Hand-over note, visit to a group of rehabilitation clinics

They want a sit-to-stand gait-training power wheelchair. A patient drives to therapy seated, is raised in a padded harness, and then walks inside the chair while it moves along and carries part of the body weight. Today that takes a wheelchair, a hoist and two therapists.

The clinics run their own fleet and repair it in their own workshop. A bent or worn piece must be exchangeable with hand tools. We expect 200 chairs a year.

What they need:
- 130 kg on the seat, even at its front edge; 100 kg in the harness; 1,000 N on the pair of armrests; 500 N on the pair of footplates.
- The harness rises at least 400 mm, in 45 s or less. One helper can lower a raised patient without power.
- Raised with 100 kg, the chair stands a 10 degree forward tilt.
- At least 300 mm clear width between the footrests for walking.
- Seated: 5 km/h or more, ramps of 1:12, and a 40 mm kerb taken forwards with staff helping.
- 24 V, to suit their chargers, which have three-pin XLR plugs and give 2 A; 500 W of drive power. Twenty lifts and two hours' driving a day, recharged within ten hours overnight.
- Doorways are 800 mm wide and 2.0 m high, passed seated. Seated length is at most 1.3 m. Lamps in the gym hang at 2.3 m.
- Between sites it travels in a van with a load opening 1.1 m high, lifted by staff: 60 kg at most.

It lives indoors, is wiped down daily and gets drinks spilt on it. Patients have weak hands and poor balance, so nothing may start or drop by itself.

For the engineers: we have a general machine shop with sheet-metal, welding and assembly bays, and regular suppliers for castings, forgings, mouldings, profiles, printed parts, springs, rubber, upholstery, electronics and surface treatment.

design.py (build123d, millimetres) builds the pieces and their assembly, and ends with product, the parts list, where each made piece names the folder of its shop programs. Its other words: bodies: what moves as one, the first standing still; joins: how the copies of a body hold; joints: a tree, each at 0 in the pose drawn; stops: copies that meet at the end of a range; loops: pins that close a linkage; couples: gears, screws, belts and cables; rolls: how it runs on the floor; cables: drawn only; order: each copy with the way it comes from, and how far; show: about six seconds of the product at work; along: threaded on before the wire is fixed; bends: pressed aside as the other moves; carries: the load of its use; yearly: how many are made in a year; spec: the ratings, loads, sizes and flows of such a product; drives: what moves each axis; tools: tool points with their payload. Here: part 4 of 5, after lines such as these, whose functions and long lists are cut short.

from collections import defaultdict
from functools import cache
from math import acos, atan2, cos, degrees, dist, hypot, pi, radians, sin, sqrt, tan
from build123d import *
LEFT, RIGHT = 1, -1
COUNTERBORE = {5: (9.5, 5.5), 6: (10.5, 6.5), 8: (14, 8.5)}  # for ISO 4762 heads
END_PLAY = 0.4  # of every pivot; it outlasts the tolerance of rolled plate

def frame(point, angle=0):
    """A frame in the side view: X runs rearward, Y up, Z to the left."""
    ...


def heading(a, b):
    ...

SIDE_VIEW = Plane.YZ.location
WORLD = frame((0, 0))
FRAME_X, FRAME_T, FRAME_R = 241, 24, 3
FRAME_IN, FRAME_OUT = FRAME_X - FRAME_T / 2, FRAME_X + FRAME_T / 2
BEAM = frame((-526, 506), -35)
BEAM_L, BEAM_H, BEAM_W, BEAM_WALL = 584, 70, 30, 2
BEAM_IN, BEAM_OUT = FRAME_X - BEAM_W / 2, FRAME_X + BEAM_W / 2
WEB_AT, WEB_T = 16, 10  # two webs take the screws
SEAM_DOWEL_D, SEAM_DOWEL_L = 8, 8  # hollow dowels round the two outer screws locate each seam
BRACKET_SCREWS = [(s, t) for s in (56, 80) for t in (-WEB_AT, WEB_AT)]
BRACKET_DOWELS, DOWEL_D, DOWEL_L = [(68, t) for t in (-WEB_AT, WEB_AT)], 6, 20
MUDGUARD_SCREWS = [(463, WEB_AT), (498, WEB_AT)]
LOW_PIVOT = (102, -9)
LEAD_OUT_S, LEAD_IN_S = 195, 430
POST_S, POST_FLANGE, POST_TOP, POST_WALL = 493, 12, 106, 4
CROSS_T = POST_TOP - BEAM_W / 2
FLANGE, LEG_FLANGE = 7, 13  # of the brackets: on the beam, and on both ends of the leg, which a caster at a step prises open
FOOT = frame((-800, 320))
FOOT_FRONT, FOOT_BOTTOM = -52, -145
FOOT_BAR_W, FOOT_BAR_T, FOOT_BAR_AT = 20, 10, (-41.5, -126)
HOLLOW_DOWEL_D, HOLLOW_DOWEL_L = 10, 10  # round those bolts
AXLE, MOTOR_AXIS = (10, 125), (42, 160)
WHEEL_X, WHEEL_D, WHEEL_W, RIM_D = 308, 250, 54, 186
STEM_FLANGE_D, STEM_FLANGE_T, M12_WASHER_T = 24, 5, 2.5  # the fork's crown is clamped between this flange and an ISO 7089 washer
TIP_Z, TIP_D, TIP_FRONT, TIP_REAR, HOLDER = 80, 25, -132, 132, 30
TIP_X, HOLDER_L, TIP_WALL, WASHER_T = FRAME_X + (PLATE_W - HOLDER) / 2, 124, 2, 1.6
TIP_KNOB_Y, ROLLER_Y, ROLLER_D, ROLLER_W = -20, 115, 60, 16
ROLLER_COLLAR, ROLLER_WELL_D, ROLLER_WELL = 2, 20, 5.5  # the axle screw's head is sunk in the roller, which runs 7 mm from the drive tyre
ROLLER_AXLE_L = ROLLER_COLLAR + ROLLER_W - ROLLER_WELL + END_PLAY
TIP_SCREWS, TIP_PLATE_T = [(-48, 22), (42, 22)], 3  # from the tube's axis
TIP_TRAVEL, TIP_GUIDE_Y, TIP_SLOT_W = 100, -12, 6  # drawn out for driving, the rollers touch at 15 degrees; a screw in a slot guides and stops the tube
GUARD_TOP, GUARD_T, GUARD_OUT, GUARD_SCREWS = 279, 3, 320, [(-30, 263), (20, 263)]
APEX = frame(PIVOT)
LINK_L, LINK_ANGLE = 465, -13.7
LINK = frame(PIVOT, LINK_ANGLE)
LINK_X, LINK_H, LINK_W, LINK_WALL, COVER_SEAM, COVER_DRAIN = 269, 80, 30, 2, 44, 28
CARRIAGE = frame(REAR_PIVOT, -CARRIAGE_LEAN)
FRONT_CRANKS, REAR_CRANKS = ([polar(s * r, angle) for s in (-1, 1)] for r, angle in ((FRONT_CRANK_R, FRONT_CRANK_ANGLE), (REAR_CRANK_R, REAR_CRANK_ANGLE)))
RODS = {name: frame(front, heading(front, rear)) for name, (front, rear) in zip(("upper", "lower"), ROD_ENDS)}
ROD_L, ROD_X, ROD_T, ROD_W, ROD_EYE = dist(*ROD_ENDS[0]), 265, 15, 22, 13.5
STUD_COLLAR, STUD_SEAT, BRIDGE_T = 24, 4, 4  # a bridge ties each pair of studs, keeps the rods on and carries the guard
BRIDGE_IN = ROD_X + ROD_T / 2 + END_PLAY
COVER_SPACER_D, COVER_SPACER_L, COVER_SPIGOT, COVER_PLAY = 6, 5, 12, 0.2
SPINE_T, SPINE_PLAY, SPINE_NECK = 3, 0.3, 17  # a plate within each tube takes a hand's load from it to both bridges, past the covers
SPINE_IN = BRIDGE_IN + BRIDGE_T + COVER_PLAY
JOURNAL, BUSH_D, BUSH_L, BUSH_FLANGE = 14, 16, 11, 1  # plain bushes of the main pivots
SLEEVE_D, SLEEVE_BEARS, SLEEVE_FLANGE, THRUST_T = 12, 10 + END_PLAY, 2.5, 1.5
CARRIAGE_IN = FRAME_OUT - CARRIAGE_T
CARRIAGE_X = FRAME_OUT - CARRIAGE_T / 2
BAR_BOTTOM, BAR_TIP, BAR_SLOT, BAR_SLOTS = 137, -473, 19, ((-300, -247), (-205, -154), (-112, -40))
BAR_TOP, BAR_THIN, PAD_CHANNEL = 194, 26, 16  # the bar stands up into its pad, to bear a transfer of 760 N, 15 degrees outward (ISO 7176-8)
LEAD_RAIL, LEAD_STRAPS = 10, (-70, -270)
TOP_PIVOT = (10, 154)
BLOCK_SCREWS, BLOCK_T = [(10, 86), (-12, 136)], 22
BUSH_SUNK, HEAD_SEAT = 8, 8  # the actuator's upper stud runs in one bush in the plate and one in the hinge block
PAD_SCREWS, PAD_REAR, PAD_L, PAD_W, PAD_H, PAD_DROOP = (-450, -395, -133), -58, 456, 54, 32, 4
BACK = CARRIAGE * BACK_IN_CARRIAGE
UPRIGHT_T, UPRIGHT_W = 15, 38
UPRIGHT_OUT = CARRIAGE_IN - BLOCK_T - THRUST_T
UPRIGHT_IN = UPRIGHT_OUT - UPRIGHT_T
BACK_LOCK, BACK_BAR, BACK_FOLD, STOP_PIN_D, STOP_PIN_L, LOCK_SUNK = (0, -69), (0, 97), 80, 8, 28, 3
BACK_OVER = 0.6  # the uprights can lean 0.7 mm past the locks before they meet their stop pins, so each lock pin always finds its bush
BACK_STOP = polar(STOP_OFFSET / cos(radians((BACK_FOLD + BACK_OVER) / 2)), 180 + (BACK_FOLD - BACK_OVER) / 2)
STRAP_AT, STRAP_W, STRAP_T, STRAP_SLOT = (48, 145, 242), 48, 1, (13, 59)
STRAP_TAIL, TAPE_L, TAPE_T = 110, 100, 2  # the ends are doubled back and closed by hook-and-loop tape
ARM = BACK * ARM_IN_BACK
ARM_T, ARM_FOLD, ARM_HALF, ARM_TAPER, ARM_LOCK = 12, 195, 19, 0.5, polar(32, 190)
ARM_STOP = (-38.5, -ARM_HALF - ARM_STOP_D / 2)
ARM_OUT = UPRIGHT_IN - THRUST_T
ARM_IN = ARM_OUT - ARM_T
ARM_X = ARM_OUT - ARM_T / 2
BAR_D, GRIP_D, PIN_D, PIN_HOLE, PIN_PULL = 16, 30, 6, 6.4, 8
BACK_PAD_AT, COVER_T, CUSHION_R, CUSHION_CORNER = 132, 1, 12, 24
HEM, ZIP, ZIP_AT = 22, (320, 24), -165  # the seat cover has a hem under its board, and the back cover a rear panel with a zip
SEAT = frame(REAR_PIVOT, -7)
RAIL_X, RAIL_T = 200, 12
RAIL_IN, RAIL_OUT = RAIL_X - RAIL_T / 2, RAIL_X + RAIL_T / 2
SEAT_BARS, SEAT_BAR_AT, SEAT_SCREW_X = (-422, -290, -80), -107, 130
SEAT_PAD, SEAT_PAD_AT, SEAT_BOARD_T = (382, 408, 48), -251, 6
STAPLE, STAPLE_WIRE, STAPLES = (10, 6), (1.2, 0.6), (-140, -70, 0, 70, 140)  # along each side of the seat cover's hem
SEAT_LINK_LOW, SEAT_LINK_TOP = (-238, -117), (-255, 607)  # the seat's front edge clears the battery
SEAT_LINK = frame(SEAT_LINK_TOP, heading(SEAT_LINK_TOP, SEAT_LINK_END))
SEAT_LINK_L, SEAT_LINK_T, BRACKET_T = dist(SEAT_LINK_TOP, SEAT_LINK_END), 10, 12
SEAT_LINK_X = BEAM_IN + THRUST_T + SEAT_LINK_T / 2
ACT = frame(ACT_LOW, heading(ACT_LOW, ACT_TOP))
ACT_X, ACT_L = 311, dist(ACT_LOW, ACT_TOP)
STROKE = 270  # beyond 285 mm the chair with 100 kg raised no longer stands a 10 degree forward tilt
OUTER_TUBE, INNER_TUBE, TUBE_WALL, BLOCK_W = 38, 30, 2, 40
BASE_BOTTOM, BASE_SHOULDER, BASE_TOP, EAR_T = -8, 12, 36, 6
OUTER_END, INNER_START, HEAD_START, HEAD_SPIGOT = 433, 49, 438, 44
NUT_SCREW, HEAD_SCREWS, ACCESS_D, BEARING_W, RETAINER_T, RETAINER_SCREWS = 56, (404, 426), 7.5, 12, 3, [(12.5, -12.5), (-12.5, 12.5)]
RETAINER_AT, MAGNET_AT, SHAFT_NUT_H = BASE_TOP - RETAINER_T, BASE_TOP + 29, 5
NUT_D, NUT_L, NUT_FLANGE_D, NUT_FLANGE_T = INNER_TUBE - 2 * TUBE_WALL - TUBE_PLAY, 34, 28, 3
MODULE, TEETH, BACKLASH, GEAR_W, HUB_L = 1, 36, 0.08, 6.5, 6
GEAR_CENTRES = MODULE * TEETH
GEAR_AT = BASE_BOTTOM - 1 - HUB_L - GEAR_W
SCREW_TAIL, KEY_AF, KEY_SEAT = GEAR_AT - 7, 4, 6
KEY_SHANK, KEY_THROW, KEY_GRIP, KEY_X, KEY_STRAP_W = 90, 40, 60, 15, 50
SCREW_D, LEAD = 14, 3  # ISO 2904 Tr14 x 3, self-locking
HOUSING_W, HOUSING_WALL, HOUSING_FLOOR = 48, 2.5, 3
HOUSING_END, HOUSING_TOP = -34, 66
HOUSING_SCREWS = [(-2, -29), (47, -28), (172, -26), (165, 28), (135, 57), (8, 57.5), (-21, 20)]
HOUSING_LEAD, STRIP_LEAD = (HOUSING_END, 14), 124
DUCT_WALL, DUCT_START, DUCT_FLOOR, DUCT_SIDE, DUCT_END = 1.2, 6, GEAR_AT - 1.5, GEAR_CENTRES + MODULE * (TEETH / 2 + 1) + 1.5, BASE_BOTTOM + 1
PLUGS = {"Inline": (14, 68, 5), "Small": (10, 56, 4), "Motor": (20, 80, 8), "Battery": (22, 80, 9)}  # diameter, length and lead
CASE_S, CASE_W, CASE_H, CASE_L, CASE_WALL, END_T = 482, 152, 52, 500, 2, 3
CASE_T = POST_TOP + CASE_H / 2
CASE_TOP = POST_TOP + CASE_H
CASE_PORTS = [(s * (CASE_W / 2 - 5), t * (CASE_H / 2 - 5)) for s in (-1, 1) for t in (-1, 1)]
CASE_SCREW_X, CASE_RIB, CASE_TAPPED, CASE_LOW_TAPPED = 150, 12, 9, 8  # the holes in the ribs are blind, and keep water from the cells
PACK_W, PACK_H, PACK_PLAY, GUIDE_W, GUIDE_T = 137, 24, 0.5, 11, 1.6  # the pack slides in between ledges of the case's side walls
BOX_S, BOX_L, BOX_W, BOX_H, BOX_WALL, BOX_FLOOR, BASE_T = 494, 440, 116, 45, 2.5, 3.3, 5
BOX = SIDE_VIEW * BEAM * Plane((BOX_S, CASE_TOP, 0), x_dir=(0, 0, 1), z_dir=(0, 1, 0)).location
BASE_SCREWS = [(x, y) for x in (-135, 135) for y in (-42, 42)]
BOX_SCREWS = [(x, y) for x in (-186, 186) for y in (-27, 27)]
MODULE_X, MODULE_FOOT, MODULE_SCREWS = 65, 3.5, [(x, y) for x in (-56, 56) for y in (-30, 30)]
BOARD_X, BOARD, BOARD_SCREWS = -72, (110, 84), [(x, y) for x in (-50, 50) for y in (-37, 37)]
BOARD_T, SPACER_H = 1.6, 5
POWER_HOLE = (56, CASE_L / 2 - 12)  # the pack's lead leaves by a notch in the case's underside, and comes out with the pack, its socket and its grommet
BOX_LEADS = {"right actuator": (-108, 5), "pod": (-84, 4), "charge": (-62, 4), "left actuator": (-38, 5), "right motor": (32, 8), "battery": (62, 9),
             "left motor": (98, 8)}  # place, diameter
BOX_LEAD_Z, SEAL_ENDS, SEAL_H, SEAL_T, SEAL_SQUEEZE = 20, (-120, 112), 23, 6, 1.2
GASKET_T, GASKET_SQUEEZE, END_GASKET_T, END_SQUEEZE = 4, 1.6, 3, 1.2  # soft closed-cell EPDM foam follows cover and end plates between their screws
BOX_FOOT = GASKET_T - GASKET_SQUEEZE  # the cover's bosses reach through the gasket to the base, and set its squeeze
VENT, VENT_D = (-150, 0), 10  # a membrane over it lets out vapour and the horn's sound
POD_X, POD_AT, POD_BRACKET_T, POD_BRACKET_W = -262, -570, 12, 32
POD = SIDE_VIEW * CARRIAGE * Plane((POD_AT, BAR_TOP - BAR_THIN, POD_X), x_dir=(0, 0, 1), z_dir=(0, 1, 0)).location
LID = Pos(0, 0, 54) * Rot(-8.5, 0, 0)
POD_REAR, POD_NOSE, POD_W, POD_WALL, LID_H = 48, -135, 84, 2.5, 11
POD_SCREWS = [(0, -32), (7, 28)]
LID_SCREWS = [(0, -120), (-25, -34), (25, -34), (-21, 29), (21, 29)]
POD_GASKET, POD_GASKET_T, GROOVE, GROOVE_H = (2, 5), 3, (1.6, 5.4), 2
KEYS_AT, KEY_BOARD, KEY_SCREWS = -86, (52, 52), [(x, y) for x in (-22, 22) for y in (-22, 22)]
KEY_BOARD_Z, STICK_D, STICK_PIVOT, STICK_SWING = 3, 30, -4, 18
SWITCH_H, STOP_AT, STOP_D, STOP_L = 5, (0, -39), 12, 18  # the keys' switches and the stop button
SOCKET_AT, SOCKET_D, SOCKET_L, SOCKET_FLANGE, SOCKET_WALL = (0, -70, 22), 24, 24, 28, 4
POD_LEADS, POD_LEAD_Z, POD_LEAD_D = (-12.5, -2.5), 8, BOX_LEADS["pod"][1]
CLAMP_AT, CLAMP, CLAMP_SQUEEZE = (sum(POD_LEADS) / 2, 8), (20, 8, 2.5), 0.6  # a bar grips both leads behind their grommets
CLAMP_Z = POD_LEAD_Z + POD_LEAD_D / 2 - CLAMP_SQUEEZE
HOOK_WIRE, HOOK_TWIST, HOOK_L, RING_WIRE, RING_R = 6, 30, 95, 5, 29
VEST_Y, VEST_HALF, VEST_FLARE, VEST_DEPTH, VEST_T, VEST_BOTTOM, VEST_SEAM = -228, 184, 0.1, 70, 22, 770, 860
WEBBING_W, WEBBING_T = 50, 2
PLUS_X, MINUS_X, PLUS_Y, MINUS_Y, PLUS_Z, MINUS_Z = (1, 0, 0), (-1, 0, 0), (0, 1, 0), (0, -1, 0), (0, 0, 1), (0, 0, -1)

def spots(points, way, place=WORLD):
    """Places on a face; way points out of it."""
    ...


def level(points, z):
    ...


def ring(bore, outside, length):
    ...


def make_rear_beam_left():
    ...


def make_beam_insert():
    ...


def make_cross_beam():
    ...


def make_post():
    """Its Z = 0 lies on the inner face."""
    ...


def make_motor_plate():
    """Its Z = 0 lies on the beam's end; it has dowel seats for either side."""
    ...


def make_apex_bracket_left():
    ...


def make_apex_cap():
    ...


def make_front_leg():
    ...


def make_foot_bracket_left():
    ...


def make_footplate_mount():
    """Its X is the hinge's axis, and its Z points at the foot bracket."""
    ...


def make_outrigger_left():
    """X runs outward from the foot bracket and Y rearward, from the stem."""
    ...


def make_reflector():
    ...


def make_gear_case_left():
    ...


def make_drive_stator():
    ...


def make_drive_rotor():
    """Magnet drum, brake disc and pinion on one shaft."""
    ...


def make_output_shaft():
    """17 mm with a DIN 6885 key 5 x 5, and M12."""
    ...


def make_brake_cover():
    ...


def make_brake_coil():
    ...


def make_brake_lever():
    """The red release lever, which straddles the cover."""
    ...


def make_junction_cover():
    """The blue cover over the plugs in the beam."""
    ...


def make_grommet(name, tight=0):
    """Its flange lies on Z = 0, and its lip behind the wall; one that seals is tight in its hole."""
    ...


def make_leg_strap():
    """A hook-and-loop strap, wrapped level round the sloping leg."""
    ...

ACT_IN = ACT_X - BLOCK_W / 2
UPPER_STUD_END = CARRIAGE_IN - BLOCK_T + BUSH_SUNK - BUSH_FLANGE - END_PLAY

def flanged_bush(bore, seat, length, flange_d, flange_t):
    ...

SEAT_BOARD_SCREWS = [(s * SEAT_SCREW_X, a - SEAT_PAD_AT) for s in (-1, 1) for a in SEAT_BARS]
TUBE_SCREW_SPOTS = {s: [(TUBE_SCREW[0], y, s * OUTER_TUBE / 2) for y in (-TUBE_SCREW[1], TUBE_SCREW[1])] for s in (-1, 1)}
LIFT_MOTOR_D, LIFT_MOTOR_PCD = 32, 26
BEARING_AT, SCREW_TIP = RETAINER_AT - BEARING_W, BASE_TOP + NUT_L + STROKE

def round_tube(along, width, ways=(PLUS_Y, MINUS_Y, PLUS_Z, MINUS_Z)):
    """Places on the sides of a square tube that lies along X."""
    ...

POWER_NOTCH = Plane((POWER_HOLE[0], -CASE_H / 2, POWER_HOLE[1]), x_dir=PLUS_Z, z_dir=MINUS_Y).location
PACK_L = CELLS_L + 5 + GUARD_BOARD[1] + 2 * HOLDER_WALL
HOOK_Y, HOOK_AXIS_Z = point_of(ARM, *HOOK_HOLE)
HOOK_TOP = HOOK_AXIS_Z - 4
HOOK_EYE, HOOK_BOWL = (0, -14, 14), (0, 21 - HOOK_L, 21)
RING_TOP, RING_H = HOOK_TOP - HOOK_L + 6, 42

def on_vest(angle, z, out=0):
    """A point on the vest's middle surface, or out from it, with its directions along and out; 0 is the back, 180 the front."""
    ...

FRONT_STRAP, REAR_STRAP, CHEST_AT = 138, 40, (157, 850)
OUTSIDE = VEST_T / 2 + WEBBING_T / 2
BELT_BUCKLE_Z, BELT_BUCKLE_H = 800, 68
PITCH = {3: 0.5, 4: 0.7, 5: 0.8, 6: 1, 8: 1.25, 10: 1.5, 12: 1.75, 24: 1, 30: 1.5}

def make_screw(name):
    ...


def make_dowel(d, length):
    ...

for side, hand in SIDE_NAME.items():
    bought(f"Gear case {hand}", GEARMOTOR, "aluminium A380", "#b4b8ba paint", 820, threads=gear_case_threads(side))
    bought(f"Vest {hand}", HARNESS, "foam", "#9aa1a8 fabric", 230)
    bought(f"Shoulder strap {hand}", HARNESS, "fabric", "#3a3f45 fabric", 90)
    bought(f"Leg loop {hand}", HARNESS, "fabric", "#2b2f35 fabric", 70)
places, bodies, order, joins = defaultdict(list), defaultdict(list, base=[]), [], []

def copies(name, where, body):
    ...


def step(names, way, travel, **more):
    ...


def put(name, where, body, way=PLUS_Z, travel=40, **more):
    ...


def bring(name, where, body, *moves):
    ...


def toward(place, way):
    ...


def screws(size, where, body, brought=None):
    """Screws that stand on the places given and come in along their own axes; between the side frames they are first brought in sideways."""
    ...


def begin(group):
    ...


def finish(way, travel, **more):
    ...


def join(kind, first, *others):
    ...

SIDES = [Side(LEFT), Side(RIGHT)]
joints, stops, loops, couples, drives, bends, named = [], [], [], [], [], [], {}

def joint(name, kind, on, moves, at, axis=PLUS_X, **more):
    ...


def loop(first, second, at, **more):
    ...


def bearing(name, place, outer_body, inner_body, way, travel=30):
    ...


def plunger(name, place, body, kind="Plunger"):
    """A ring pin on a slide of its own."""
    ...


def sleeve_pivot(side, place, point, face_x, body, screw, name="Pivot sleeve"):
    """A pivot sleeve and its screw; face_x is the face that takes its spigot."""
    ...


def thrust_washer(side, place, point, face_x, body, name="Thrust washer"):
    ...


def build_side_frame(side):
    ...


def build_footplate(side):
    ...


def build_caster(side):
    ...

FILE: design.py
def build_anti_tip(side):
    slide, clamp, roller = (f"{side.name} {part}" for part in ("anti-tip", "anti-tip knob", "roller"))
    tip, face = frame((0, TIP_Z)), TIP_X + HOLDER / 2 + TIP_PLATE_T
    at = side.at(tip, TIP_X) * Rot(90 - 90 * side.sign, 0, 0)
    begin(slide)
    holder = put("Anti-tip holder", at, "base")
    join("weld", holder, put("Anti-tip plate", side.at(tip, face - TIP_PLATE_T / 2) * Pos(0, 0, -TIP_PLATE_T / 2), "base", side.out, 10),
         put("Knob nut", side.spot(tip, (TIP_KNOB_Y, 0, TIP_X - HOLDER / 2), MINUS_Z), "base", side.inward, 10))
    tube = put("Anti-tip tube", at, slide, PLUS_Y, 200)
    screws("ISO7380 M5x8", [side.spot(tip, (TIP_GUIDE_Y, 0, face))], "base")
    guide = f"Button screw M5x8-{len(places['Button screw M5x8'])}"
    for end, along, way in ((TIP_FRONT, MINUS_X, MINUS_Y), (TIP_REAR, PLUS_X, PLUS_Y)):
        join("press", tube, put("Tube plug", side.spot(tip, (end, 0, TIP_X), along), slide, way, 15))
    knob_at = side.spot(tip, (TIP_KNOB_Y, 0, TIP_X - TIP_D / 2 - 10), MINUS_Z)
    knob = put("Clamp knob", knob_at, clamp, side.inward, 15)
    put("Roller sleeve", side.spot(tip, (ROLLER_Y, 0, TIP_X + TIP_D / 2)), slide, side.out)
    put("Anti-tip roller", side.spot(tip, (ROLLER_Y, 0, TIP_X + TIP_D / 2 + ROLLER_COLLAR + END_PLAY / 2)), roller, side.out)
    outside, inside = side.spot(tip, (ROLLER_Y, 0, TIP_X + TIP_D / 2 + ROLLER_AXLE_L)), side.spot(tip, (ROLLER_Y, 0, TIP_X - TIP_D / 2 - 0.2), MINUS_Z)
    put("Roller washer", outside, slide, side.out)
    screws("ISO7380 M6x50", [outside * Pos(0, 0, WASHER_T)], slide)
    put("Roller washer", inside, slide, side.inward, 15)
    put("Nut M6", inside * Pos(0, 0, WASHER_T), slide, side.inward, 15)
    finish(MINUS_Z, 40)
    screws("ISO7380 M6x14", side.spots(tip, level(TIP_SCREWS, face), PLUS_Z), "base")
    joint(clamp, "screw", "base", clamp, knob_at.position, side.inward, pitch=PITCH[5], range=[0, 3600], comes_out=True)
    joint(slide, "slide", "base", slide, at.position, PLUS_Y, range=[0, TIP_TRAVEL], after={clamp: 360}, holds_by=[knob, tube])
    stops.extend({"joint": slide, "at": end, "between": [tube, guide]} for end in (0, TIP_TRAVEL))
    joint(roller, "hinge", slide, roller, side.point(tip, (ROLLER_Y, 0), TIP_X + TIP_D))


def build_wheel(side):
    hand, wheel, axle = side.name, f"{side.name} wheel", frame(AXLE)
    begin(f"{hand} mudguard")
    put("Mudguard bracket", side.at(axle, BEAM_OUT + GUARD_T / 2) * Pos(0, 0, -GUARD_T / 2), "base")
    put(f"Mudguard {hand}", side.at(axle, BEAM_OUT + GUARD_T), "base", side.out)
    screws("TAPPING 4.2x13", side.spots(WORLD, level(GUARD_SCREWS, BEAM_OUT), MINUS_Z), "base")
    finish(side.out, 40)
    screws("ISO7380 M5x10", side.spots(BEAM, level(MUDGUARD_SCREWS, BEAM_OUT + GUARD_T), PLUS_Z), "base")
    hub = side.facing(axle, WHEEL_X)
    rim, face, tyre = step(copies("Drive rim", hub, wheel) + copies("Rim face", hub, wheel) + copies("Drive tyre", hub, wheel), side.out, 80)
    put("Washer M12", hub * Pos(0, 0, 10), wheel, side.out, 25)
    put("Nut M12", hub * Pos(0, 0, 10 + M12_WASHER_T), wheel, side.out, 25)
    join("press", face, put("Hub cap", hub, wheel, side.out, 15))
    named[hand, "tyre"] = tyre

def build_battery():
    case_at = SIDE_VIEW * BEAM * Pos(CASE_S, CASE_T)
    begin("battery")
    case = put("Battery case", case_at, "base")
    begin("pack")
    _, holder, _ = step(copies("Cell block", case_at, "base") + copies("Cell holder", case_at, "base") + copies("Protection board", case_at, "base"), PLUS_Z, 40)
    for s in (-1, 1):
        join("glue", holder, put("Pack pad", case_at * Plane((0, 0, s * PACK_L / 2), x_dir=PLUS_X, z_dir=(0, 0, s)).location, "base", (s, 0, 0), 10))
    finish(PLUS_X, CASE_L)
    join("snap", case, put("Power grommet", case_at * POWER_NOTCH, "base", PLUS_X, 25))
    end_x = CASE_L / 2 + END_GASKET_T - END_SQUEEZE  # the case's rim sinks into the gasket
    for side in SIDES:
        for name, x, thickness in (("End gasket", end_x - END_GASKET_T, END_GASKET_T), ("Battery end", end_x, END_T)):
            put(name, case_at * Pos(0, 0, side.sign * (x + thickness / 2) - thickness / 2), "base", side.out)
        screws("ISO7380 M4x12", side.spots(BEAM * Pos(CASE_S, CASE_T), level(CASE_PORTS, end_x + END_T), PLUS_Z), "base")
    finish(toward(case_at, PLUS_Y), 60)
    screws("ISO4762 M5x35", spots([(POST_S + s, POST_TOP - BEAM_W, x) for s in (-WEB_AT, WEB_AT) for x in (-CASE_SCREW_X, CASE_SCREW_X)], MINUS_Y, SIDE_VIEW * BEAM), "base")
    up = toward(BOX, PLUS_Z)
    base = put("Controller base", BOX, "base", up)
    screws("ISO10642 M4x12", spots(level(BASE_SCREWS, BASE_T), PLUS_Z, BOX), "base")
    put("Drive module", BOX * Pos(MODULE_X, 0, BASE_T), "base", up)
    screws("ISO4762 M4x8", spots(level(MODULE_SCREWS, MODULE_FOOT), PLUS_Z, BOX * Pos(MODULE_X, 0, BASE_T)), "base")
    board = BOX * Pos(BOARD_X, 0, BASE_T + SPACER_H)
    put("Board spacer", spots(level(BOARD_SCREWS, -SPACER_H), PLUS_Z, board), "base", up)
    put("Control board", board, "base", up)
    screws("ISO7380 M3x10", spots(level(BOARD_SCREWS, BOARD_T), PLUS_Z, board), "base")
    gasket, rim = put("Cover gasket", BOX * Pos(0, 0, BASE_T), "base", up), BASE_T + BOX_FOOT
    join("glue", gasket, base, put("Lead seal", BOX * Plane((0, BOX_W / 2, BASE_T + GASKET_T), x_dir=PLUS_X, z_dir=MINUS_Y).location, "base", up))
    begin("controller cover")
    cover = put("Controller cover", BOX * Pos(0, 0, rim), "base")
    join("glue", cover, put("Vent patch", spots([(*VENT, rim + BOX_H - BOX_WALL)], MINUS_Z, BOX), "base", toward(BOX, MINUS_Z), BOX_H))
    finish(up, 60)
    screws("ISO4762 M4x10", spots(level(BOX_SCREWS, rim + BOX_FLOOR), PLUS_Z, BOX), "base")


def flat_on(place, along, up):
    """The frame of a cushion: X to the left, Z out of its face."""
    return SIDE_VIEW * place * Plane((*along, 0), x_dir=PLUS_Z, z_dir=up).location


def build_seat():
    begin("seat")
    put("Pivot bar", SIDE_VIEW * CARRIAGE, "carriage")
    for side in SIDES:
        begin(f"{side.name} seat rail")
        rail = put(f"Seat rail {side.name}", side.at(SEAT, RAIL_X), "seat")
        join("press", rail, put("Pivot bush", side.spot(SEAT, (0, 0, RAIL_IN), MINUS_Z), "seat", side.inward))
        finish(side.out, 70)
        if side.sign == LEFT:
            put("Seat bar", [SIDE_VIEW * SEAT * Pos(a, SEAT_BAR_AT) for a in SEAT_BARS], "seat", side.inward)
        screws("ISO10642 M6x25", side.spots(SEAT, [(a, SEAT_BAR_AT, RAIL_OUT) for a in SEAT_BARS], PLUS_Z), "seat")
    top = flat_on(SEAT, (SEAT_PAD_AT, SEAT_BAR_AT + BAR_D / 2 + COVER_T), PLUS_Y)
    up, down, under = toward(top, PLUS_Z), toward(top, MINUS_Z), top * Pos(0, 0, -COVER_T)
    begin("seat cushion")
    board = put("Seat board", top, "seat", up)
    join("press", board, *put("Tee nut", spots(level(SEAT_BOARD_SCREWS, SEAT_BOARD_T), PLUS_Z, top), "seat", up, 10))
    foam = put("Seat foam", top * Pos(0, 0, SEAT_BOARD_T), "seat", up)
    named["seat"] = put("Seat cover", top, "seat", up, 80)
    join("glue", foam, board, named["seat"])
    join("sew", named["seat"], put("Seat hem", under, "seat", down))
    put("Staple", [under * Rot(0, 0, 90 * k) * Pos(a, (SEAT_PAD[1 - k % 2] - HEM) / 2) * Rot(180, 0, 0) for k in range(4) for a in STAPLES], "seat", down, 8)
    join("glue", board, put("Seat lining", under, "seat", down))
    finish(up, 40)
    screws("ISO7380 M4x22", spots(level(SEAT_BOARD_SCREWS, -BAR_D), MINUS_Z, under), "seat")
    for side in SIDES:
        put("Seat standoff", side.spot(SEAT, (*SEAT_LINK_LOW, RAIL_OUT)), "seat", side.out)
    finish(PLUS_Z, 60)
    for side in SIDES:
        link_body = f"{side.name} seat link"
        for place, point, body in ((WORLD, SEAT_LINK_TOP, "base"), (SEAT, SEAT_LINK_LOW, "seat")):
            thrust_washer(side, place, point, BEAM_IN, body)
        begin(link_body)
        link = put("Seat link", side.at(SEAT_LINK, SEAT_LINK_X), link_body)
        join("press", link, *put("Seat link bush", side.spots(SEAT_LINK, level([(0, 0), (SEAT_LINK_L, 0)], BEAM_IN + THRUST_T), PLUS_Z), link_body, side.out))
        finish(side.out, 40)
        sleeve_pivot(side, WORLD, SEAT_LINK_TOP, BEAM_IN, "base", "ISO10642 M6x25")
        sleeve_pivot(side, SEAT, SEAT_LINK_LOW, BEAM_IN, "seat", "ISO10642 M6x45")
        joint(link_body, "hinge", "base", link_body, side.point(SEAT_LINK, (0, 0), SEAT_LINK_X))
        loop(link_body, "seat", side.point(SEAT, SEAT_LINK_LOW, SEAT_LINK_X))


def build_carriage_plate(side):
    hand = side.name
    begin(f"{hand} carriage plate")
    named[hand, "plate"] = plate = put(f"Carriage plate {hand}", side.at(CARRIAGE, CARRIAGE_X), "carriage")
    join("press", plate, put("Pivot bush", side.spot(CARRIAGE, (*TOP_PIVOT, FRAME_OUT)), "carriage", side.out),
         *put("Hollow dowel", side.spots(CARRIAGE, level(BLOCK_SCREWS, CARRIAGE_IN - HOLLOW_DOWEL_L / 2), PLUS_Z), "carriage", side.inward, HOLLOW_DOWEL_L))
    inner = CARRIAGE_IN - BLOCK_T
    block = put(f"Hinge block {hand}", side.at(CARRIAGE, inner), "carriage", side.inward)
    screws("ISO10642 M8x35", side.spots(CARRIAGE, level(BLOCK_SCREWS, FRAME_OUT), PLUS_Z), "carriage")
    named[hand, "stop"] = put("Stop pin", side.spot(BACK, (*BACK_STOP, inner - 10)), "carriage", side.inward)
    named[hand, "lock bush"] = put("Lock bush", side.spot(BACK, (*BACK_LOCK, inner)), "carriage", side.inward)
    join("press", block, named[hand, "stop"], named[hand, "lock bush"], put("Pivot bush", side.spot(CARRIAGE, (*TOP_PIVOT, inner + BUSH_SUNK), MINUS_Z), "carriage", side.inward))
    finish(side.out, 40)
    screws("ISO10642 M8x35", [side.spot(CARRIAGE, (0, 0, FRAME_OUT))], "carriage")


def build_link(side):
    """The rods carry the load; the tube, on its spine, and its covers guard them."""
    hand, guard = side.name, f"{side.name} link"
    ends = [("Front bridge", APEX, FRONT_CRANKS, "base"), ("Rear bridge", CARRIAGE, REAR_CRANKS, "carriage")]
    for _, place, cranks, body in ends:
        put("Link stud", side.spots(place, level(cranks, FRAME_OUT), PLUS_Z), body, side.out)
    begin(guard)
    put("Link tube", side.at(LINK, LINK_X), guard)
    put("Link spine", side.at(LINK, SPINE_IN + SPINE_T / 2), guard, side.way(LINK, PLUS_X), LINK_L)
    for name, at in RODS.items():
        body, rear = f"{hand} {name} rod", side.point(at, (ROD_L, 0), ROD_X)
        rod = put("Balance rod", side.at(at, ROD_X) * Rot(90 - 90 * side.sign, 0, 0), body, side.way(at, PLUS_X), LINK_L)
        join("press", rod, *put("Pivot bush", side.spots(at, level([(0, 0), (ROD_L, 0)], ROD_X - ROD_T / 2), MINUS_Z), body, side.inward))
        joint(body, "hinge", "base", body, side.point(at, (0, 0), ROD_X))
        if (side.sign, name) == (LEFT, "upper"):
            joint("carriage", "hinge", body, "carriage", rear)
        else:
            loop(body, "carriage", rear)
    finish(side.out, 40)
    top = BRIDGE_IN + BRIDGE_T
    for (bridge, place, cranks, body), end in zip(ends, (LINK, LINK * frame((LINK_L, 0), 180))):
        put(bridge, side.facing(place * Rot(0, 0, heading(*cranks)), BRIDGE_IN), body, side.way(end, MINUS_X))
        screws("ISO7380 M8x40", side.spots(place, level(cranks, top), PLUS_Z), body)
        bring("Link cover", side.at(end, LINK_X) * Rot(90 - 90 * side.sign, 0, 0), guard, Vector(side.way(end, MINUS_X)) * (COVER_SPIGOT + 1), Vector(side.out) * 40)
        put("Cover spacer", side.spot(place, (0, 0, top)), body, side.out, 10)
        screws("ISO7380 M4x10", [side.spot(place, (0, 0, top + COVER_SPACER_L))], body)
    joint(guard, "hinge", "base", guard, side.point(LINK, (0, 0), top + COVER_SPACER_L / 2))
    loop(guard, "carriage", side.point(CARRIAGE, (0, 0), top + COVER_SPACER_L / 2), type="slot", along=list(side.way(LINK, PLUS_X)))  # the play round the spacer takes up 0.02 mm


def build_actuator(side):
    hand = side.name
    case, ram, spindle, pinion = (f"{hand} {part}" for part in ("actuator", "ram", "screw", "pinion"))
    at, up, down = side.at(ACT, ACT_X), side.way(ACT, PLUS_X), side.way(ACT, MINUS_X)
    axial = lambda u=0, v=0, x_dir=MINUS_Y: at * Plane((u, v, 0), x_dir=x_dir, z_dir=PLUS_X).location
    begin(case)
    base = put("Actuator base", at, case)
    begin(spindle)
    screw, nut = step(copies("Lead screw", axial(), spindle) + copies("Lead nut", axial(BASE_TOP), ram), up, 70)
    retainer = axial(RETAINER_AT, 0, PLUS_Y)
    put("Bearing retainer", retainer, case, down, 70)
    outer, inner = bearing("Screw bearing", axial(BEARING_AT), case, spindle, down, 70)
    put("Shaft nut", axial(BEARING_AT - SHAFT_NUT_H), spindle, down, 60)
    put("Stop washer", axial(SCREW_TIP), spindle, up, 10)  # the limit sensors stop the lift just short of it
    screws("ISO7380 M6x12", [axial(SCREW_TIP + WASHER_T)], spindle)
    finish(up, 70)
    join("press", base, outer)
    join("press", screw, inner)
    screws("ISO10642 M3x8", spots(level(RETAINER_SCREWS, RETAINER_T), PLUS_Z, retainer), case)
    put("Piston", axial(BASE_TOP + NUT_FLANGE_T, 0, MINUS_Z), ram, up, STROKE + 50)
    put("Magnet", spots([(MAGNET_AT, NUT_D / 2 - 3.2, 0)], PLUS_Y, at), ram, side.way(ACT, PLUS_Y), 10)
    begin(f"{hand} tubes")
    put("Inner tube", at, ram)
    put("Actuator head", at * Pos(ACT_L, 0) * Rot(90 - 90 * side.sign, 0, 0), ram, up, HEAD_SPIGOT + 5)
    for way in (PLUS_Z, MINUS_Z):
        screws("ISO10642 M3x8", [at * place for along in HEAD_SCREWS for place in round_tube(along, INNER_TUBE, [way])], ram)
    collar = put("Tube collar", at, case, down, OUTER_END)
    begin(f"{hand} outer tube")
    guide = put("Outer tube", at, case)
    join("glue", guide, put("Limit strip", at, case, up, OUTER_END), collar)
    finish(down, OUTER_END)
    finish(up, STROKE + 70)
    for place in round_tube(NUT_SCREW, INNER_TUBE):
        screws("ISO10642 M3x6", [at * place], ram)
    for s, points in TUBE_SCREW_SPOTS.items():
        screws("ISO7380 M4x10", spots(points, (0, 0, s), at), case)
    motor_at = axial(BASE_BOTTOM + EAR_T, GEAR_CENTRES, PLUS_Y)
    motor, shaft = step(copies("Lift motor", motor_at, case) + copies("Lift motor shaft", motor_at * Rot(0, 0, 180 / TEETH), pinion), up, 40)
    screws("ISO10642 M3x10", spots([(BASE_BOTTOM, GEAR_CENTRES, s * LIFT_MOTOR_PCD / 2) for s in (-1, 1)], MINUS_X, at), case)
    gears, hub_down = [], Pos(0, 0, GEAR_W + HUB_L) * Rot(180, 0, 0)
    for place, body in ((axial(GEAR_AT) * hub_down, spindle), (axial(GEAR_AT, GEAR_CENTRES, PLUS_Y) * Rot(0, 0, 180 / TEETH) * hub_down, pinion)):
        gears.append(put("Lift gear", place, body, down, 25))
        screws("ISO4026 M4x5", spots([(8.5, 0, GEAR_W + HUB_L / 2)], PLUS_X, place), body)
    put(f"Housing inner {hand}", at, case, side.inward)
    put("Housing grommet", side.spot(ACT, (*HOUSING_LEAD, ACT_X), MINUS_X), case, side.out, 15)
    shell = put(f"Housing outer {hand}", at, case, side.out)
    screws("TAPPING 2.9x22", side.spots(ACT, level(HOUSING_SCREWS, ACT_X + HOUSING_FLOOR), PLUS_Z), case)
    join("snap", shell, put("Crank plug", side.spot(ACT, (HOUSING_END, 0, ACT_X), MINUS_X), case, down, 6))
    put("Lower stud", side.spot(ACT, (0, 0, ACT_IN), MINUS_Z), case, side.inward, 10)
    put("Upper stud", side.spot(ACT, (ACT_L, 0, ACT_IN), MINUS_Z), ram, side.inward, 15)
    finish(side.out, 50)
    for along, x, body, size in ((0, BEAM_IN - BUSH_FLANGE - END_PLAY, case, "ISO4762 M8x80"), (ACT_L, UPPER_STUD_END, ram, "ISO7380 M8x90")):
        brought = (0, 0, 500 if along else -500)
        bring("Pivot washer", side.spot(ACT, (along, 0, x), MINUS_Z), body, Vector(side.inward) * 40, brought)
        screws(size, [side.spot(ACT, (along, 0, x - 2), MINUS_Z)], body, brought)
    joint(case, "hinge", "base", case, at.position)
    joint(f"{hand} lift", "slide", case, ram, at.position, up, range=[0, STROKE])
    joint(spindle, "hinge", case, spindle, at.position, up)
    joint(pinion, "hinge", case, pinion, motor_at.position, up)
    loop(ram, "carriage", side.point(CARRIAGE, TOP_PIVOT, CARRIAGE_X))
    couples.append({"follows": spindle, "drive": f"{hand} lift", "ratio": -360 / LEAD, "between": [screw, nut], "unit": True})
    couples.append({"follows": pinion, "drive": spindle, "ratio": -1, "between": gears[::-1]})
    # 100 kg in the harness ask 950 N of each actuator and its guides 300 N more; 130 kg on the seat's front edge pull with 1300 N
    drives.append({"joint": f"{hand} lift", "by": [motor, shaft], "rated": 1500, "peak": 2000, "speed": 8})


def build_backrest():
    begin("backrest")
    put("Top bar", SIDE_VIEW * ARM, "arms")
    join("glue", "Top bar-1", put("Top grip", SIDE_VIEW * ARM, "arms", PLUS_X, 2 * ARM_IN))
    for side in SIDES:
        hand = side.name
        named[hand, "arm"] = put(f"Overhead arm {hand}", side.at(ARM, ARM_X), "arms", side.out)
        thrust_washer(side, ARM, (0, 0), ARM_OUT, "arms", "Fold washer")
        named[hand, "upright"] = put(f"Upright {hand}", side.at(BACK, UPRIGHT_OUT - UPRIGHT_T / 2), "backrest", side.out)
        named[hand, "arm stop"] = put("Arm stop pin", side.spot(ARM, (*ARM_STOP, UPRIGHT_OUT), MINUS_Z), "backrest", side.out, STOP_PIN_L)
        join("press", named[hand, "upright"], named[hand, "arm stop"])
        sleeve_pivot(side, ARM, (0, 0), ARM_OUT, "arms", "ISO10642 M6x40", "Fold sleeve")
        if side.sign == LEFT:
            put("Back bar", SIDE_VIEW * BACK * Pos(*BACK_BAR), "backrest", side.inward)
        screws("ISO4762 M6x22", [side.spot(BACK, (*BACK_BAR, UPRIGHT_OUT - COUNTERBORE[6][1]))], "backrest")
    bar = BACK * Pos(*BACK_BAR)
    for side in SIDES:
        tip = side.at(bar, KEY_X) * Plane(((BAR_D + KEY_AF) / 2, 0, 0), x_dir=(0, 0, side.sign), z_dir=(-side.sign, 0, 0)).location
        key = put("Crank key", tip, "backrest", side.way(BACK, PLUS_X))
        join("tie", put("Key strap", side.at(bar, KEY_X + KEY_SHANK / 2), "backrest", in_place="wound"), key, "Back bar-1")
    front = -UPRIGHT_W / 2 - STRAP_T
    straps = []
    for b in STRAP_AT:
        at = SIDE_VIEW * BACK * Plane((0, b, 0), x_dir=PLUS_Z, z_dir=PLUS_Y).location
        strap = put("Back strap", at, "backrest", in_place="threaded")
        tapes = [at * Pos(s * (UPRIGHT_IN - STRAP_TAIL + TAPE_L / 2), (TAPE_T - UPRIGHT_W) / 2) for s in (-1, 1)]
        join("sew", strap, *put("Strap tape", tapes, "backrest", toward(at, PLUS_Z), STRAP_W))
        join("tie", strap, *[named[side.name, "upright"] for side in SIDES])
        straps.append(strap)
    face = flat_on(BACK, (front - COVER_T, BACK_PAD_AT), MINUS_X)
    out, behind = toward(face, PLUS_Z), toward(face, MINUS_Z)
    begin("back cushion")
    foam = put("Back foam", face, "backrest", out)
    cover = put("Back cover", face, "backrest", out, 70)
    fastener = put("Zip", face * Pos(0, ZIP_AT), "backrest", behind)
    panel = put("Back panel", face * Pos(0, 0, -COVER_T), "backrest", behind)
    finish(out, 40)
    join("glue", foam, cover)
    join("sew", panel, cover, fastener, *straps)
    for side in SIDES:
        thrust_washer(side, BACK, (0, 0), UPRIGHT_OUT, "carriage", "Fold washer")
    finish(toward(SIDE_VIEW * BACK, PLUS_X), 120)
    for side in SIDES:
        top = side.spot(BACK, (0, 0, UPRIGHT_OUT - SLEEVE_BEARS - SLEEVE_FLANGE), MINUS_Z)
        bring("Fold sleeve", top, "carriage", Vector(side.inward) * 40, (0, 300, 0))
        screws("ISO10642 M6x35", [top], "carriage", brought=(0, 300, 0))
        named[side.name, "back lock"] = plunger(f"{side.name} back lock", side.spot(BACK, (*BACK_LOCK, UPRIGHT_IN + LOCK_SUNK), MINUS_Z), "backrest", "Lock plunger")
        named[side.name, "arm lock"] = plunger(f"{side.name} arm lock", side.spot(ARM, (*ARM_LOCK, ARM_IN), MINUS_Z), "arms")
    pulled = lambda lock: {f"{side.name} {lock}": PIN_PULL for side in SIDES}
    joint("arms", "hinge", "backrest", "arms", (SIDE_VIEW * ARM).position, range=[-ARM_FOLD, 0], after=pulled("arm lock"), holds_by=[named["left", "arm lock"], named["left", "upright"]])
    joint("backrest", "hinge", "carriage", "backrest", (SIDE_VIEW * BACK).position, range=[-BACK_OVER, BACK_FOLD], after={**pulled("back lock"), **pulled("arm lock"), "arms": -ARM_FOLD},
          holds_by=[named["left", "back lock"], named["left", "lock bush"]])
    stops.extend({"joint": "arms", "at": end, "between": [named["left", "arm"], named["left", "arm stop"]]} for end in (-ARM_FOLD, 0))
    stops.extend({"joint": "backrest", "at": end, "between": [named["left", "upright"], named["left", "stop"]]} for end in (-BACK_OVER, BACK_FOLD))


def build_pod():
    lid_at = POD * LID
    up, down = toward(lid_at, PLUS_Z), toward(lid_at, MINUS_Z)
    begin("pod")
    put("Pod bracket", POD * Pos(0, 0, -POD_BRACKET_T), "carriage")
    shell = put("Pod body", POD, "carriage", toward(POD, PLUS_Z))
    screws("TAPPING 4.2x22", spots(level(POD_SCREWS, -POD_BRACKET_T), MINUS_Z, POD), "carriage")
    socket = POD * Plane(SOCKET_AT, x_dir=PLUS_X, z_dir=MINUS_Y).location
    put("Charge socket", socket, "carriage", toward(POD, MINUS_Y), 50)
    bring("Socket nut", socket * Pos(0, 0, -SOCKET_WALL), "carriage", toward(POD, (0, SOCKET_L - SOCKET_WALL + 0.5, 0)), toward(POD, (0, 0, 70)))
    join("snap", shell, *put("Pod grommet", spots([(x, POD_REAR, POD_LEAD_Z) for x in POD_LEADS], PLUS_Y, POD), "carriage", toward(POD, PLUS_Y), 5))
    put("Lead clamp", POD * Pos(*CLAMP_AT, CLAMP_Z), "carriage", toward(POD, PLUS_Z), 60)
    screws("TAPPING 2.9x8", [POD * Pos(*CLAMP_AT, CLAMP_Z + CLAMP[2])], "carriage")
    begin("pod lid")
    lid = put("Pod lid", lid_at, "carriage")
    join("glue", lid, put("Pod gasket", lid_at * Pos(0, 0, GROOVE_H - POD_GASKET_T), "carriage", down, 10))
    base, boot, lever = step(copies("Joystick base", lid_at, "carriage") + copies("Joystick boot", lid_at * Pos(0, 0, LID_H), "carriage")
                             + copies("Joystick lever", lid_at * Pos(0, 0, STICK_PIVOT), "joystick"), up, 40)
    bends.append([boot, lever])
    put("Joystick nut", lid_at * Pos(0, 0, LID_H - POD_WALL), "carriage", down, 40)
    put("Stop button", lid_at * Pos(*STOP_AT, LID_H), "carriage", up, 25)
    put("Stop nut", lid_at * Pos(*STOP_AT, LID_H - POD_WALL), "carriage", down, 25)
    keys = lid_at * Pos(0, KEYS_AT, KEY_BOARD_Z)
    put("Key board", keys * Pos(0, 0, -BOARD_T), "carriage", down, 20)
    screws("TAPPING 2.9x8", spots(level(KEY_SCREWS, -BOARD_T), MINUS_Z, keys), "carriage")
    join("glue", lid, put("Keypad", lid_at * Pos(0, KEYS_AT, LID_H), "carriage", up, 10))
    finish(up, 40)
    screws("TAPPING 2.9x13", spots(level(LID_SCREWS, -7), MINUS_Z, lid_at), "carriage")
    finish(toward(POD, MINUS_Z), 10)
    joint("joystick", "ball", "carriage", "joystick", (lid_at * Pos(0, 0, STICK_PIVOT)).position, up, range=[-STICK_SWING, STICK_SWING], holds_by=[base, lever])


def build_armrests():
    for side in SIDES:
        named[side.name, "pad"] = put("Arm pad", side.at(CARRIAGE * Pos(0, BAR_TOP - PAD_CHANNEL), CARRIAGE_X), "carriage", side.way(CARRIAGE, PLUS_Y))
        screws("ISO4762 M5x65", [side.spot(CARRIAGE, (PAD_SCREWS[2], BAR_BOTTOM, CARRIAGE_X), MINUS_Y)], "carriage")
        under, size = BAR_TOP - BAR_THIN, "ISO7380 M5x35"
        if side.sign == RIGHT:
            build_pod()
            under, size = under - POD_BRACKET_T, "ISO7380 M5x45"
        screws(size, side.spots(CARRIAGE, [(a, under, CARRIAGE_X) for a in PAD_SCREWS[:2]], MINUS_Y), "carriage")


def build_harness():
    def on_strap(side, angle, z, out=OUTSIDE + WEBBING_T / 2):
        point, along, normal = (Vector(side.sign * v.X, v.Y, v.Z) for v in on_vest(angle, z, out))
        return Plane(point, x_dir=along * -side.sign, z_dir=normal).location

    for side in SIDES:
        at = Pos(side.sign * ARM_X, HOOK_Y, HOOK_TOP) * Rot(0, 0, -HOOK_TWIST)
        about = lambda centre, angle: {"at": list((at * Pos(0, 0, centre[1])).position), "axis": list(toward(at, MINUS_Y)), "angle": angle}
        hook = put("Snap hook", at, "harness", MINUS_Z, 60, turn=about(HOOK_EYE, 130))
        join("linked", hook, put("D ring", Pos(side.sign * ARM_X, HOOK_Y, RING_TOP), "harness", toward(at, (0.6, 0, 0.8)), 70, turn=about(HOOK_BOWL, 115)))
        put("Hook gate", at, "harness", toward(at, PLUS_Y), 8)
    soft = [f"{name} {side.name}" for side in SIDES for name in ("Vest", "Shoulder strap", "Leg loop")] + ["Waist belt"]
    tails = copies("Belt tail", [on_strap(side, 156, VEST_BOTTOM + 20, OUTSIDE + WEBBING_T) for side in SIDES], "harness")
    patches = copies("Vest patch", [on_strap(side, REAR_STRAP, 985, -VEST_T / 2 - 1) * Rot(0, 180, 0) for side in SIDES], "harness")
    step([copies(name, Pos(0, 0, 0), "harness")[0] for name in soft] + tails + patches, MINUS_Y, 40, in_place="threaded")
    for side in SIDES:
        chest = on_strap(side, *CHEST_AT, 0.4 * VEST_T) * Rot(0, 0, side.sign * 25)
        for names, at in ((["Ladder buckle"], on_strap(side, FRONT_STRAP, 948)), (["Ladder buckle"], on_strap(side, REAR_STRAP, 1015)), (["Chest buckle"], chest),
                          (["Belt buckle", "Buckle eye", "Belt tongue", "Buckle button"], on_strap(side, FRONT_STRAP, BELT_BUCKLE_Z))):
            step([copies(name, at, "harness")[0] for name in names], toward(at, PLUS_Z), 8)
    joint("harness", "hinge", "arms", "harness", (0, HOOK_Y, HOOK_AXIS_Z), range=[-10, 0], slack=True)


put("Cross beam", SIDE_VIEW * BEAM * Pos(POST_S, CROSS_T), "base")

for side in SIDES:
    build_side_frame(side)
    build_caster(side)
    build_footplate(side)
    build_anti_tip(side)
    build_wheel(side)
    put(f"Seat bracket {side.name}", side.at(BEAM, BEAM_IN - BRACKET_T / 2), "base", side.inward)
    screws("ISO4762 M6x16", side.spots(BEAM, level(BRACKET_SCREWS, BEAM_IN - BRACKET_T + COUNTERBORE[6][1]), MINUS_Z), "base", brought=(0, 0, 300))
put("Foot bar", SIDE_VIEW * FOOT * Pos(*FOOT_BAR_AT), "foot bar", MINUS_Y)
foot_pins = [plunger(f"{side.name} foot lock", side.spot(FOOT, (FOOT_BAR_AT[0], FOOT_BOTTOM, FRAME_X), MINUS_Y), "base") for side in SIDES]
joint("foot bar", "slide", "base", "foot bar", (SIDE_VIEW * FOOT * Pos(*FOOT_BAR_AT)).position, MINUS_Y, range=[0, 30], comes_out=True,
      after={f"{side.name} foot lock": PIN_PULL for side in SIDES}, holds_by=[foot_pins[0], "Foot bar-1"])
build_battery()
build_seat()
for side in SIDES:
    build_carriage_plate(side)
    build_link(side)
joint("seat", "hinge", "carriage", "seat", (SIDE_VIEW * SEAT).position)
for side in SIDES:
    build_actuator(side)
build_backrest()
build_armrests()
build_harness()

# Electrics
# Battery rail: the pack (21 to 29.4 V, 15 Ah, 40 A fuse) feeds the drive module by the 9 mm lead (2 x 4 mm2), whose plug isolates it. The module passes it on,
#   ahead of its main relay, to the control board (10 A fuse) by one lead, and takes its orders by another.
# Charge line, 2 A: from the socket by the pod's second lead, through a 3 A fuse of its own and a diode on the control board, to the battery rail ahead of the 10 A fuse.
#   The diode keeps socket and lead dead unless a charger feeds them; the socket's third pin blocks driving.
#   A circuit fed by the charger opens the line when the battery reaches 29.4 V, and holds it open until the charger is unplugged.
# Switched 24 V rail, 7 A: behind the control board's relay, whose coil is fed through the latching stop button in the pod, by two of the six cores of the pod's lead.
# 5 V rail, 0.3 A: the control board's regulator on the switched rail, for both processors, the joystick, the lift encoders and the limit strips.
# Drive motors, their Hall sensors and spring brakes: one channel of the drive module each (30 A peak, 0.3 A brake), by the 8 mm leads and their plugs.
# Lift motors, their encoders and limit strips: one DRV8874 bridge on the switched rail each (0.2 ohm, 6 A), by the 5 mm leads and their plugs.
#   A reference of 2.5 V limits each bridge to 3.5 A. The processor reads both currents and both fault lines, and stops both sides in a jam.
#   A limit sensor holds its bridge's input low through a diode. The lift runs only while its key is held, and the encoders keep its sides in step.
# Keys (speed, horn, up, down), gauge and joystick: the key board, by the other four cores of the pod's lead.
# Ordinary stop: the joystick is released, the module slows the motors at 1.5 m/s2 at most, and the brakes drop at standstill.
#   With a user raised, the chair is for level floors and walking pace. Off the bottom limit sensors it allows 0.6 m/s and 0.5 m/s2, and from 240 mm of stroke
#   the lift's encoders bring that down, to 0.25 m/s at the top. With 100 kg it stands a 10 degree forward tilt there, even from the arms' front holes.
# Stop button: it opens the relay, which cuts the lift bridges and the 5 V rail, and with it the enable line of the module's main relay. The springs brake the wheels,
#   and the screws hold the lift. It also switches the chair off: no current is drawn then. Both boards are varnished.
# After an electrical fault a helper pulls both lift plugs and both crank plugs, and winds the screws down in step with the two crank keys (about 1.3 N m, 3 mm a turn).
# The leads are drawn through beams, grommets and link with bare crimp contacts at their board ends, which are then clicked into their housings.
cables = []


def cable(d, *stations):
    """A station is (body, point) or (body, point, direction)."""
    points, through = [Vector(s[1]) for s in stations], []
    for k, (body, _, *given) in enumerate(stations):
        chords = [(b - a).normalized() for a, b in zip(points[max(k - 1, 0):k + 1], points[max(k, 1):k + 2])]
        through.append([body, list(points[k]), list((Vector(given[0]) if given else sum(chords, Vector())).normalized())])
    cables.append({"d": d, "finish": "black rubber", "through": through})


def run(body, place, *stations):
    """Stations in one frame: x, y, z, and a direction where it is fixed."""
    return [(body, (place * Pos(*s[:3])).position, *[toward(place, way) for way in s[3:]]) for s in stations]


def side_run(side, body, place, *stations):
    flip = lambda p: (p[0], p[1], side.sign * p[2])
    return run(body, SIDE_VIEW * place, *[(*flip(s), *map(flip, s[3:])) for s in stations])


def from_box(name, start_y):
    x = BOX_LEADS[name][0]
    return run("base", BOX, (x, start_y, BOX_LEAD_Z, PLUS_Y), (x, BOX_W / 2 + 6, BOX_LEAD_Z, PLUS_Y))


def to_beam(side, name, s, t, x):
    """From the control board round the battery and under the cross beam into a rear beam's middle chamber."""
    start, radius = side.sign * BOX_LEADS[name][0], 3 * BOX_LEADS[name][1] + 1
    return from_box(name, BOARD[1] / 2) + side_run(side, "base", BEAM, (590, CASE_TOP - 14, start + 4, MINUS_Y), (560, 62 + t, start / 2 + 70), (480, 22 + t, start / 5 + 120), (s, t, x - radius - 14, PLUS_Z),
                                                   (s, t, x - radius, PLUS_Z), (s - radius, t, x, MINUS_X))


def inline_plug(name, kind, station, comes_from=PLUS_Y):
    """Socket and plug hang between two leads; the stations where these end."""
    body, point, way = station
    way = Vector(way).normalized()
    place = Plane(point, z_dir=way).location
    step(copies(f"{kind} socket", place, name) + copies(f"{kind} plug", place, name), comes_from, 20)
    joint(name, "ball", body, name, point, way, range=[-10, 10], slack=True)  # it dangles freely
    return [(name, point + way * s * PLUGS[kind][1] / 2, way) for s in (-1, 1)]


side, (s, x), bend, behind = SIDES[0], POWER_HOLE, 30, BOX_S + BOX_W / 2 + 46
socket, plug = inline_plug("battery plug", "Battery", *side_run(side, "base", BEAM, (behind, POST_TOP + 10, 130, MINUS_Z)))
cable(9, *side_run(side, "base", BEAM, (CASE_S + s, CASE_T - PACK_H / 2, x, MINUS_Y), (CASE_S + s, POST_TOP - 10, x, MINUS_Y), (behind - bend, POST_TOP - 50, x - 24, (1, 0, -0.7)),
                   (behind, POST_TOP - 20, x - 42, PLUS_Y)), socket)
cable(9, *from_box("battery", 36), *side_run(side, "base", BEAM, (behind, CASE_TOP - 12, BOX_LEADS["battery"][0] - 2, MINUS_Y)), (*plug[:2], -plug[2]))
for y in (-16, 0):
    cable(4, *run("base", BOX, (MODULE_X - 50, y, 17, MINUS_X), (BOARD_X + BOARD[0] / 2, y, 17, MINUS_X)))
for side in SIDES:
    hand, case = side.name, f"{side.name} actuator"
    start = side.sign * BOX_LEADS[f"{hand} motor"][0]
    socket, plug = inline_plug(f"{hand} motor plug", "Motor", *side_run(side, "base", WORLD, (132, 250, 0.5 * start + 75, (0.25, -0.85, 0.45))))
    cable(8, *from_box(f"{hand} motor", 36), socket)
    cable(8, plug, *side_run(side, "base", WORLD, (105, MOTOR_AXIS[1], 172, MINUS_X), (MOTOR_AXIS[0] + 33, MOTOR_AXIS[1], 172, MINUS_X)))
    socket, plug = inline_plug(f"{hand} lift plug", "Inline", *side_run(side, "base", WORLD, (-470, 346, 288, (-0.78, 0.58, 0.3))), MINUS_Z)
    cable(5, *to_beam(side, f"{hand} actuator", LEAD_IN_S, 4.8, FRAME_X),
          *side_run(side, "base", BEAM, (LEAD_OUT_S + 16, 4.8, FRAME_X, MINUS_X), (LEAD_OUT_S, -11.2, FRAME_X, MINUS_Y), (LEAD_OUT_S, -BEAM_H / 2 - 3, FRAME_X, MINUS_Y), (LEAD_OUT_S - 3, -84, 254)), socket)
    cable(5, plug, *side_run(side, case, ACT, (-68, -6, ACT_X - 4), (HOUSING_LEAD[0] - 8, HOUSING_LEAD[1], ACT_X, PLUS_X), (HOUSING_LEAD[0] + HOUSING_WALL, HOUSING_LEAD[1], ACT_X, PLUS_X)))
    # The grommet holds the lead's jacket; its seven cores go on through the duct side by side, as a flat band
    cable(1.5, *side_run(side, case, ACT, (HOUSING_END + HOUSING_WALL, HOUSING_LEAD[1], ACT_X, PLUS_X), (DUCT_FLOOR - 4, HOUSING_LEAD[1] + 5, ACT_X, PLUS_Y), (DUCT_FLOOR - 4, 47, ACT_X + 10),
                         (-14, DUCT_SIDE + 4, ACT_X + 16, PLUS_X), (DUCT_END + 1, DUCT_SIDE + 3, ACT_X + 17), (6, 51, ACT_X + 17, PLUS_X),
                         (110, 51, ACT_X + 17, PLUS_X), (120, 46, ACT_X + 11), (110, 40, ACT_X + 5, MINUS_X), (106, 40, ACT_X + 5, MINUS_X)))
    cable(1.5, *side_run(side, case, ACT, (STRIP_LEAD, OUTER_TUBE / 2 - TUBE_WALL, ACT_X, PLUS_Y), (STRIP_LEAD, 23, ACT_X, PLUS_Y), (STRIP_LEAD - 8, 31, ACT_X, MINUS_X), (106, 31, ACT_X, MINUS_X)))
side = SIDES[1]
for name, kind, k, entry, pod_x in (("pod", "Inline", -1, (LEAD_IN_S - 2, -4.5), POD_LEADS[0]), ("charge", "Small", 1, (LEAD_IN_S + 3.5, -1.5), POD_LEADS[1])):
    apart, inside = 2.3 * k, ROD_X + ROD_T / 2 + 4
    socket, plug = inline_plug(f"{name} plug", kind, *side_run(side, "carriage", CARRIAGE, (72 - 16 * k, 82, 290 - 12 * k, (-0.25, 1, -0.1))))
    inner = (run("carriage", POD, (-15, -22, 19)) + run("carriage", POD * LID, (-13, KEYS_AT + 44, -14), (-10, KEYS_AT + 24, -3, MINUS_Y)) if name == "pod"
             else run("carriage", POD, (-1, -22, 17), (0, SOCKET_AT[1] + SOCKET_L, SOCKET_AT[2], MINUS_Y)))
    cable(4, *to_beam(side, name, *entry, FRAME_X + 7.5 * k), *side_run(side, "base", BEAM, (140, 0, FRAME_X + 7.5 * k, MINUS_X), (LOW_PIVOT[0], 6.5, FRAME_X + 7.5 * k, MINUS_X), (30, apart, FRAME_X, MINUS_X), (-FLANGE, apart, FRAME_X, MINUS_X)),
          *side_run(side, "base", APEX, (-22, -108 + apart, FRAME_OUT + 4), (-50.75 + apart, -66, FRAME_OUT + 2.2, PLUS_Y), (-50.75 + apart, -50, FRAME_OUT + 2.2, PLUS_Y), (-52, -20 + apart, 282), (-22, -10 + apart, 302)),
          *side_run(side, "right link", LINK, (16, apart, 292), (36, apart, 283), (56, apart, inside, PLUS_X), (LINK_L - 56, apart, inside, PLUS_X), (LINK_L - 36, apart, 283), (LINK_L - 16, apart, 286.6, PLUS_X),
                    (LINK_L + 45, apart, 286.6, PLUS_X)), socket)
    cable(4, plug, *side_run(side, "carriage", CARRIAGE, (24, 133 + apart, 268), (-20, 136 + apart, 260),
                             *[(a, BAR_BOTTOM + LEAD_RAIL / 2 + apart, FRAME_OUT + 2.2, MINUS_X) for a in LEAD_STRAPS], (-325, 156 + apart, FRAME_OUT + 12), (-420, 172 + apart, FRAME_OUT + 25 - apart)),
          *run("carriage", POD, (-18 + 3 * k, POD_REAR + 30, POD_LEAD_Z - 1.5), (pod_x, POD_REAR + 2, POD_LEAD_Z, MINUS_Y), (pod_x, CLAMP_AT[1] - CLAMP[1] / 2, POD_LEAD_Z, MINUS_Y)), *inner)
cable(3, *run("carriage", POD * LID, (6, -11.5, -14, MINUS_Y), (13, -38, -10), (10, KEYS_AT + 24, -3, MINUS_Y)))
cable(2, *run("carriage", POD * LID, (*STOP_AT, LID_H - STOP_L, MINUS_Z), (0, STOP_AT[1] - 8, -15, MINUS_Y), (0, KEYS_AT + 16, -11), (0, KEYS_AT + 2, -3, MINUS_Y)))
join("tie", named["right", "plate"], *put("Armrest strap", [side.at(CARRIAGE * Pos(a, BAR_BOTTOM + LEAD_RAIL / 2), CARRIAGE_X + 2.2) for a in LEAD_STRAPS], "carriage", in_place="wound"))
join("tie", named["right", "apex"], put("Cable strap", side.at(APEX, FRAME_X), "base", in_place="wound"))


def placed(name, piece):
    return [place * piece for place in places[name]]


if __name__ == "__main__":
    assembly = Compound(children=[
        *placed("Cross beam", make_cross_beam()),  # Cross beam
        *placed("Seam dowel", ring(6.3, SEAM_DOWEL_D, SEAM_DOWEL_L)),  # Seam dowel
        *placed("Post", make_post()),  # Post
        *placed("Cap screw M6x50", make_screw("ISO4762 M6x50")),  # Cap screw M6x50
        *placed("Rear beam left", make_rear_beam_left()),  # Rear beam left
        *placed("Beam insert", make_beam_insert()),  # Beam insert
        *placed("Pivot bush", flanged_bush(JOURNAL, BUSH_D, BUSH_L, 22, BUSH_FLANGE)),  # Pivot bush
        *placed("Bracket dowel", make_dowel(DOWEL_D, DOWEL_L)),  # Bracket dowel
        *placed("Lead-out grommet", make_grommet("Lead-out grommet")),  # Lead-out grommet
        *placed("Lead-in grommet", make_grommet("Lead-in grommet")),  # Lead-in grommet
        *placed("Motor plate", make_motor_plate()),  # Motor plate
        *placed("Cap screw M6x22", make_screw("ISO4762 M6x22")),  # Cap screw M6x22
        *placed("Gear case left", make_gear_case_left()),  # Gear case left
        *placed("Drive stator", make_drive_stator()),  # Drive stator
        *placed("Drive rotor", make_drive_rotor()),  # Drive rotor
        *placed("Output shaft", make_output_shaft()),  # Output shaft
        *placed("Brake coil", make_brake_coil()),  # Brake coil
        *placed("Brake cover", make_brake_cover()),  # Brake cover
        *placed("Brake lever", make_brake_lever()),  # Brake lever
        *placed("Apex bracket left", make_apex_bracket_left()),  # Apex bracket left
        *placed("Apex cap", make_apex_cap()),  # Apex cap
        *placed("Front leg", make_front_leg()),  # Front leg
        *placed("Cap screw M6x25", make_screw("ISO4762 M6x25")),  # Cap screw M6x25
        *placed("Leg strap", make_leg_strap()),  # Leg strap
        *placed("Foot bracket left", make_foot_bracket_left()),  # Foot bracket left
        *placed("Footplate mount", make_footplate_mount()),  # Footplate mount
        *placed("Cap screw M6x28", make_screw("ISO4762 M6x28")),  # Cap screw M6x28
        *placed("Junction cover", make_junction_cover()),  # Junction cover
        *placed("Tapping screw 3.5x9.5", make_screw("TAPPING 3.5x9.5")),  # Tapping screw 3.5x9.5
        *placed("Hollow dowel", ring(8.2, HOLLOW_DOWEL_D, HOLLOW_DOWEL_L)),  # Hollow dowel
        *placed("Outrigger left", make_outrigger_left()),  # Outrigger left
        *placed("Cap screw M8x30", make_screw("ISO4762 M8x30")),  # Cap screw M8x30
        *placed("Reflector", make_reflector()),  # Reflector
        *placed("Stem bearing outer", ring(17.2, 28, 8)),  # Stem bearing outer
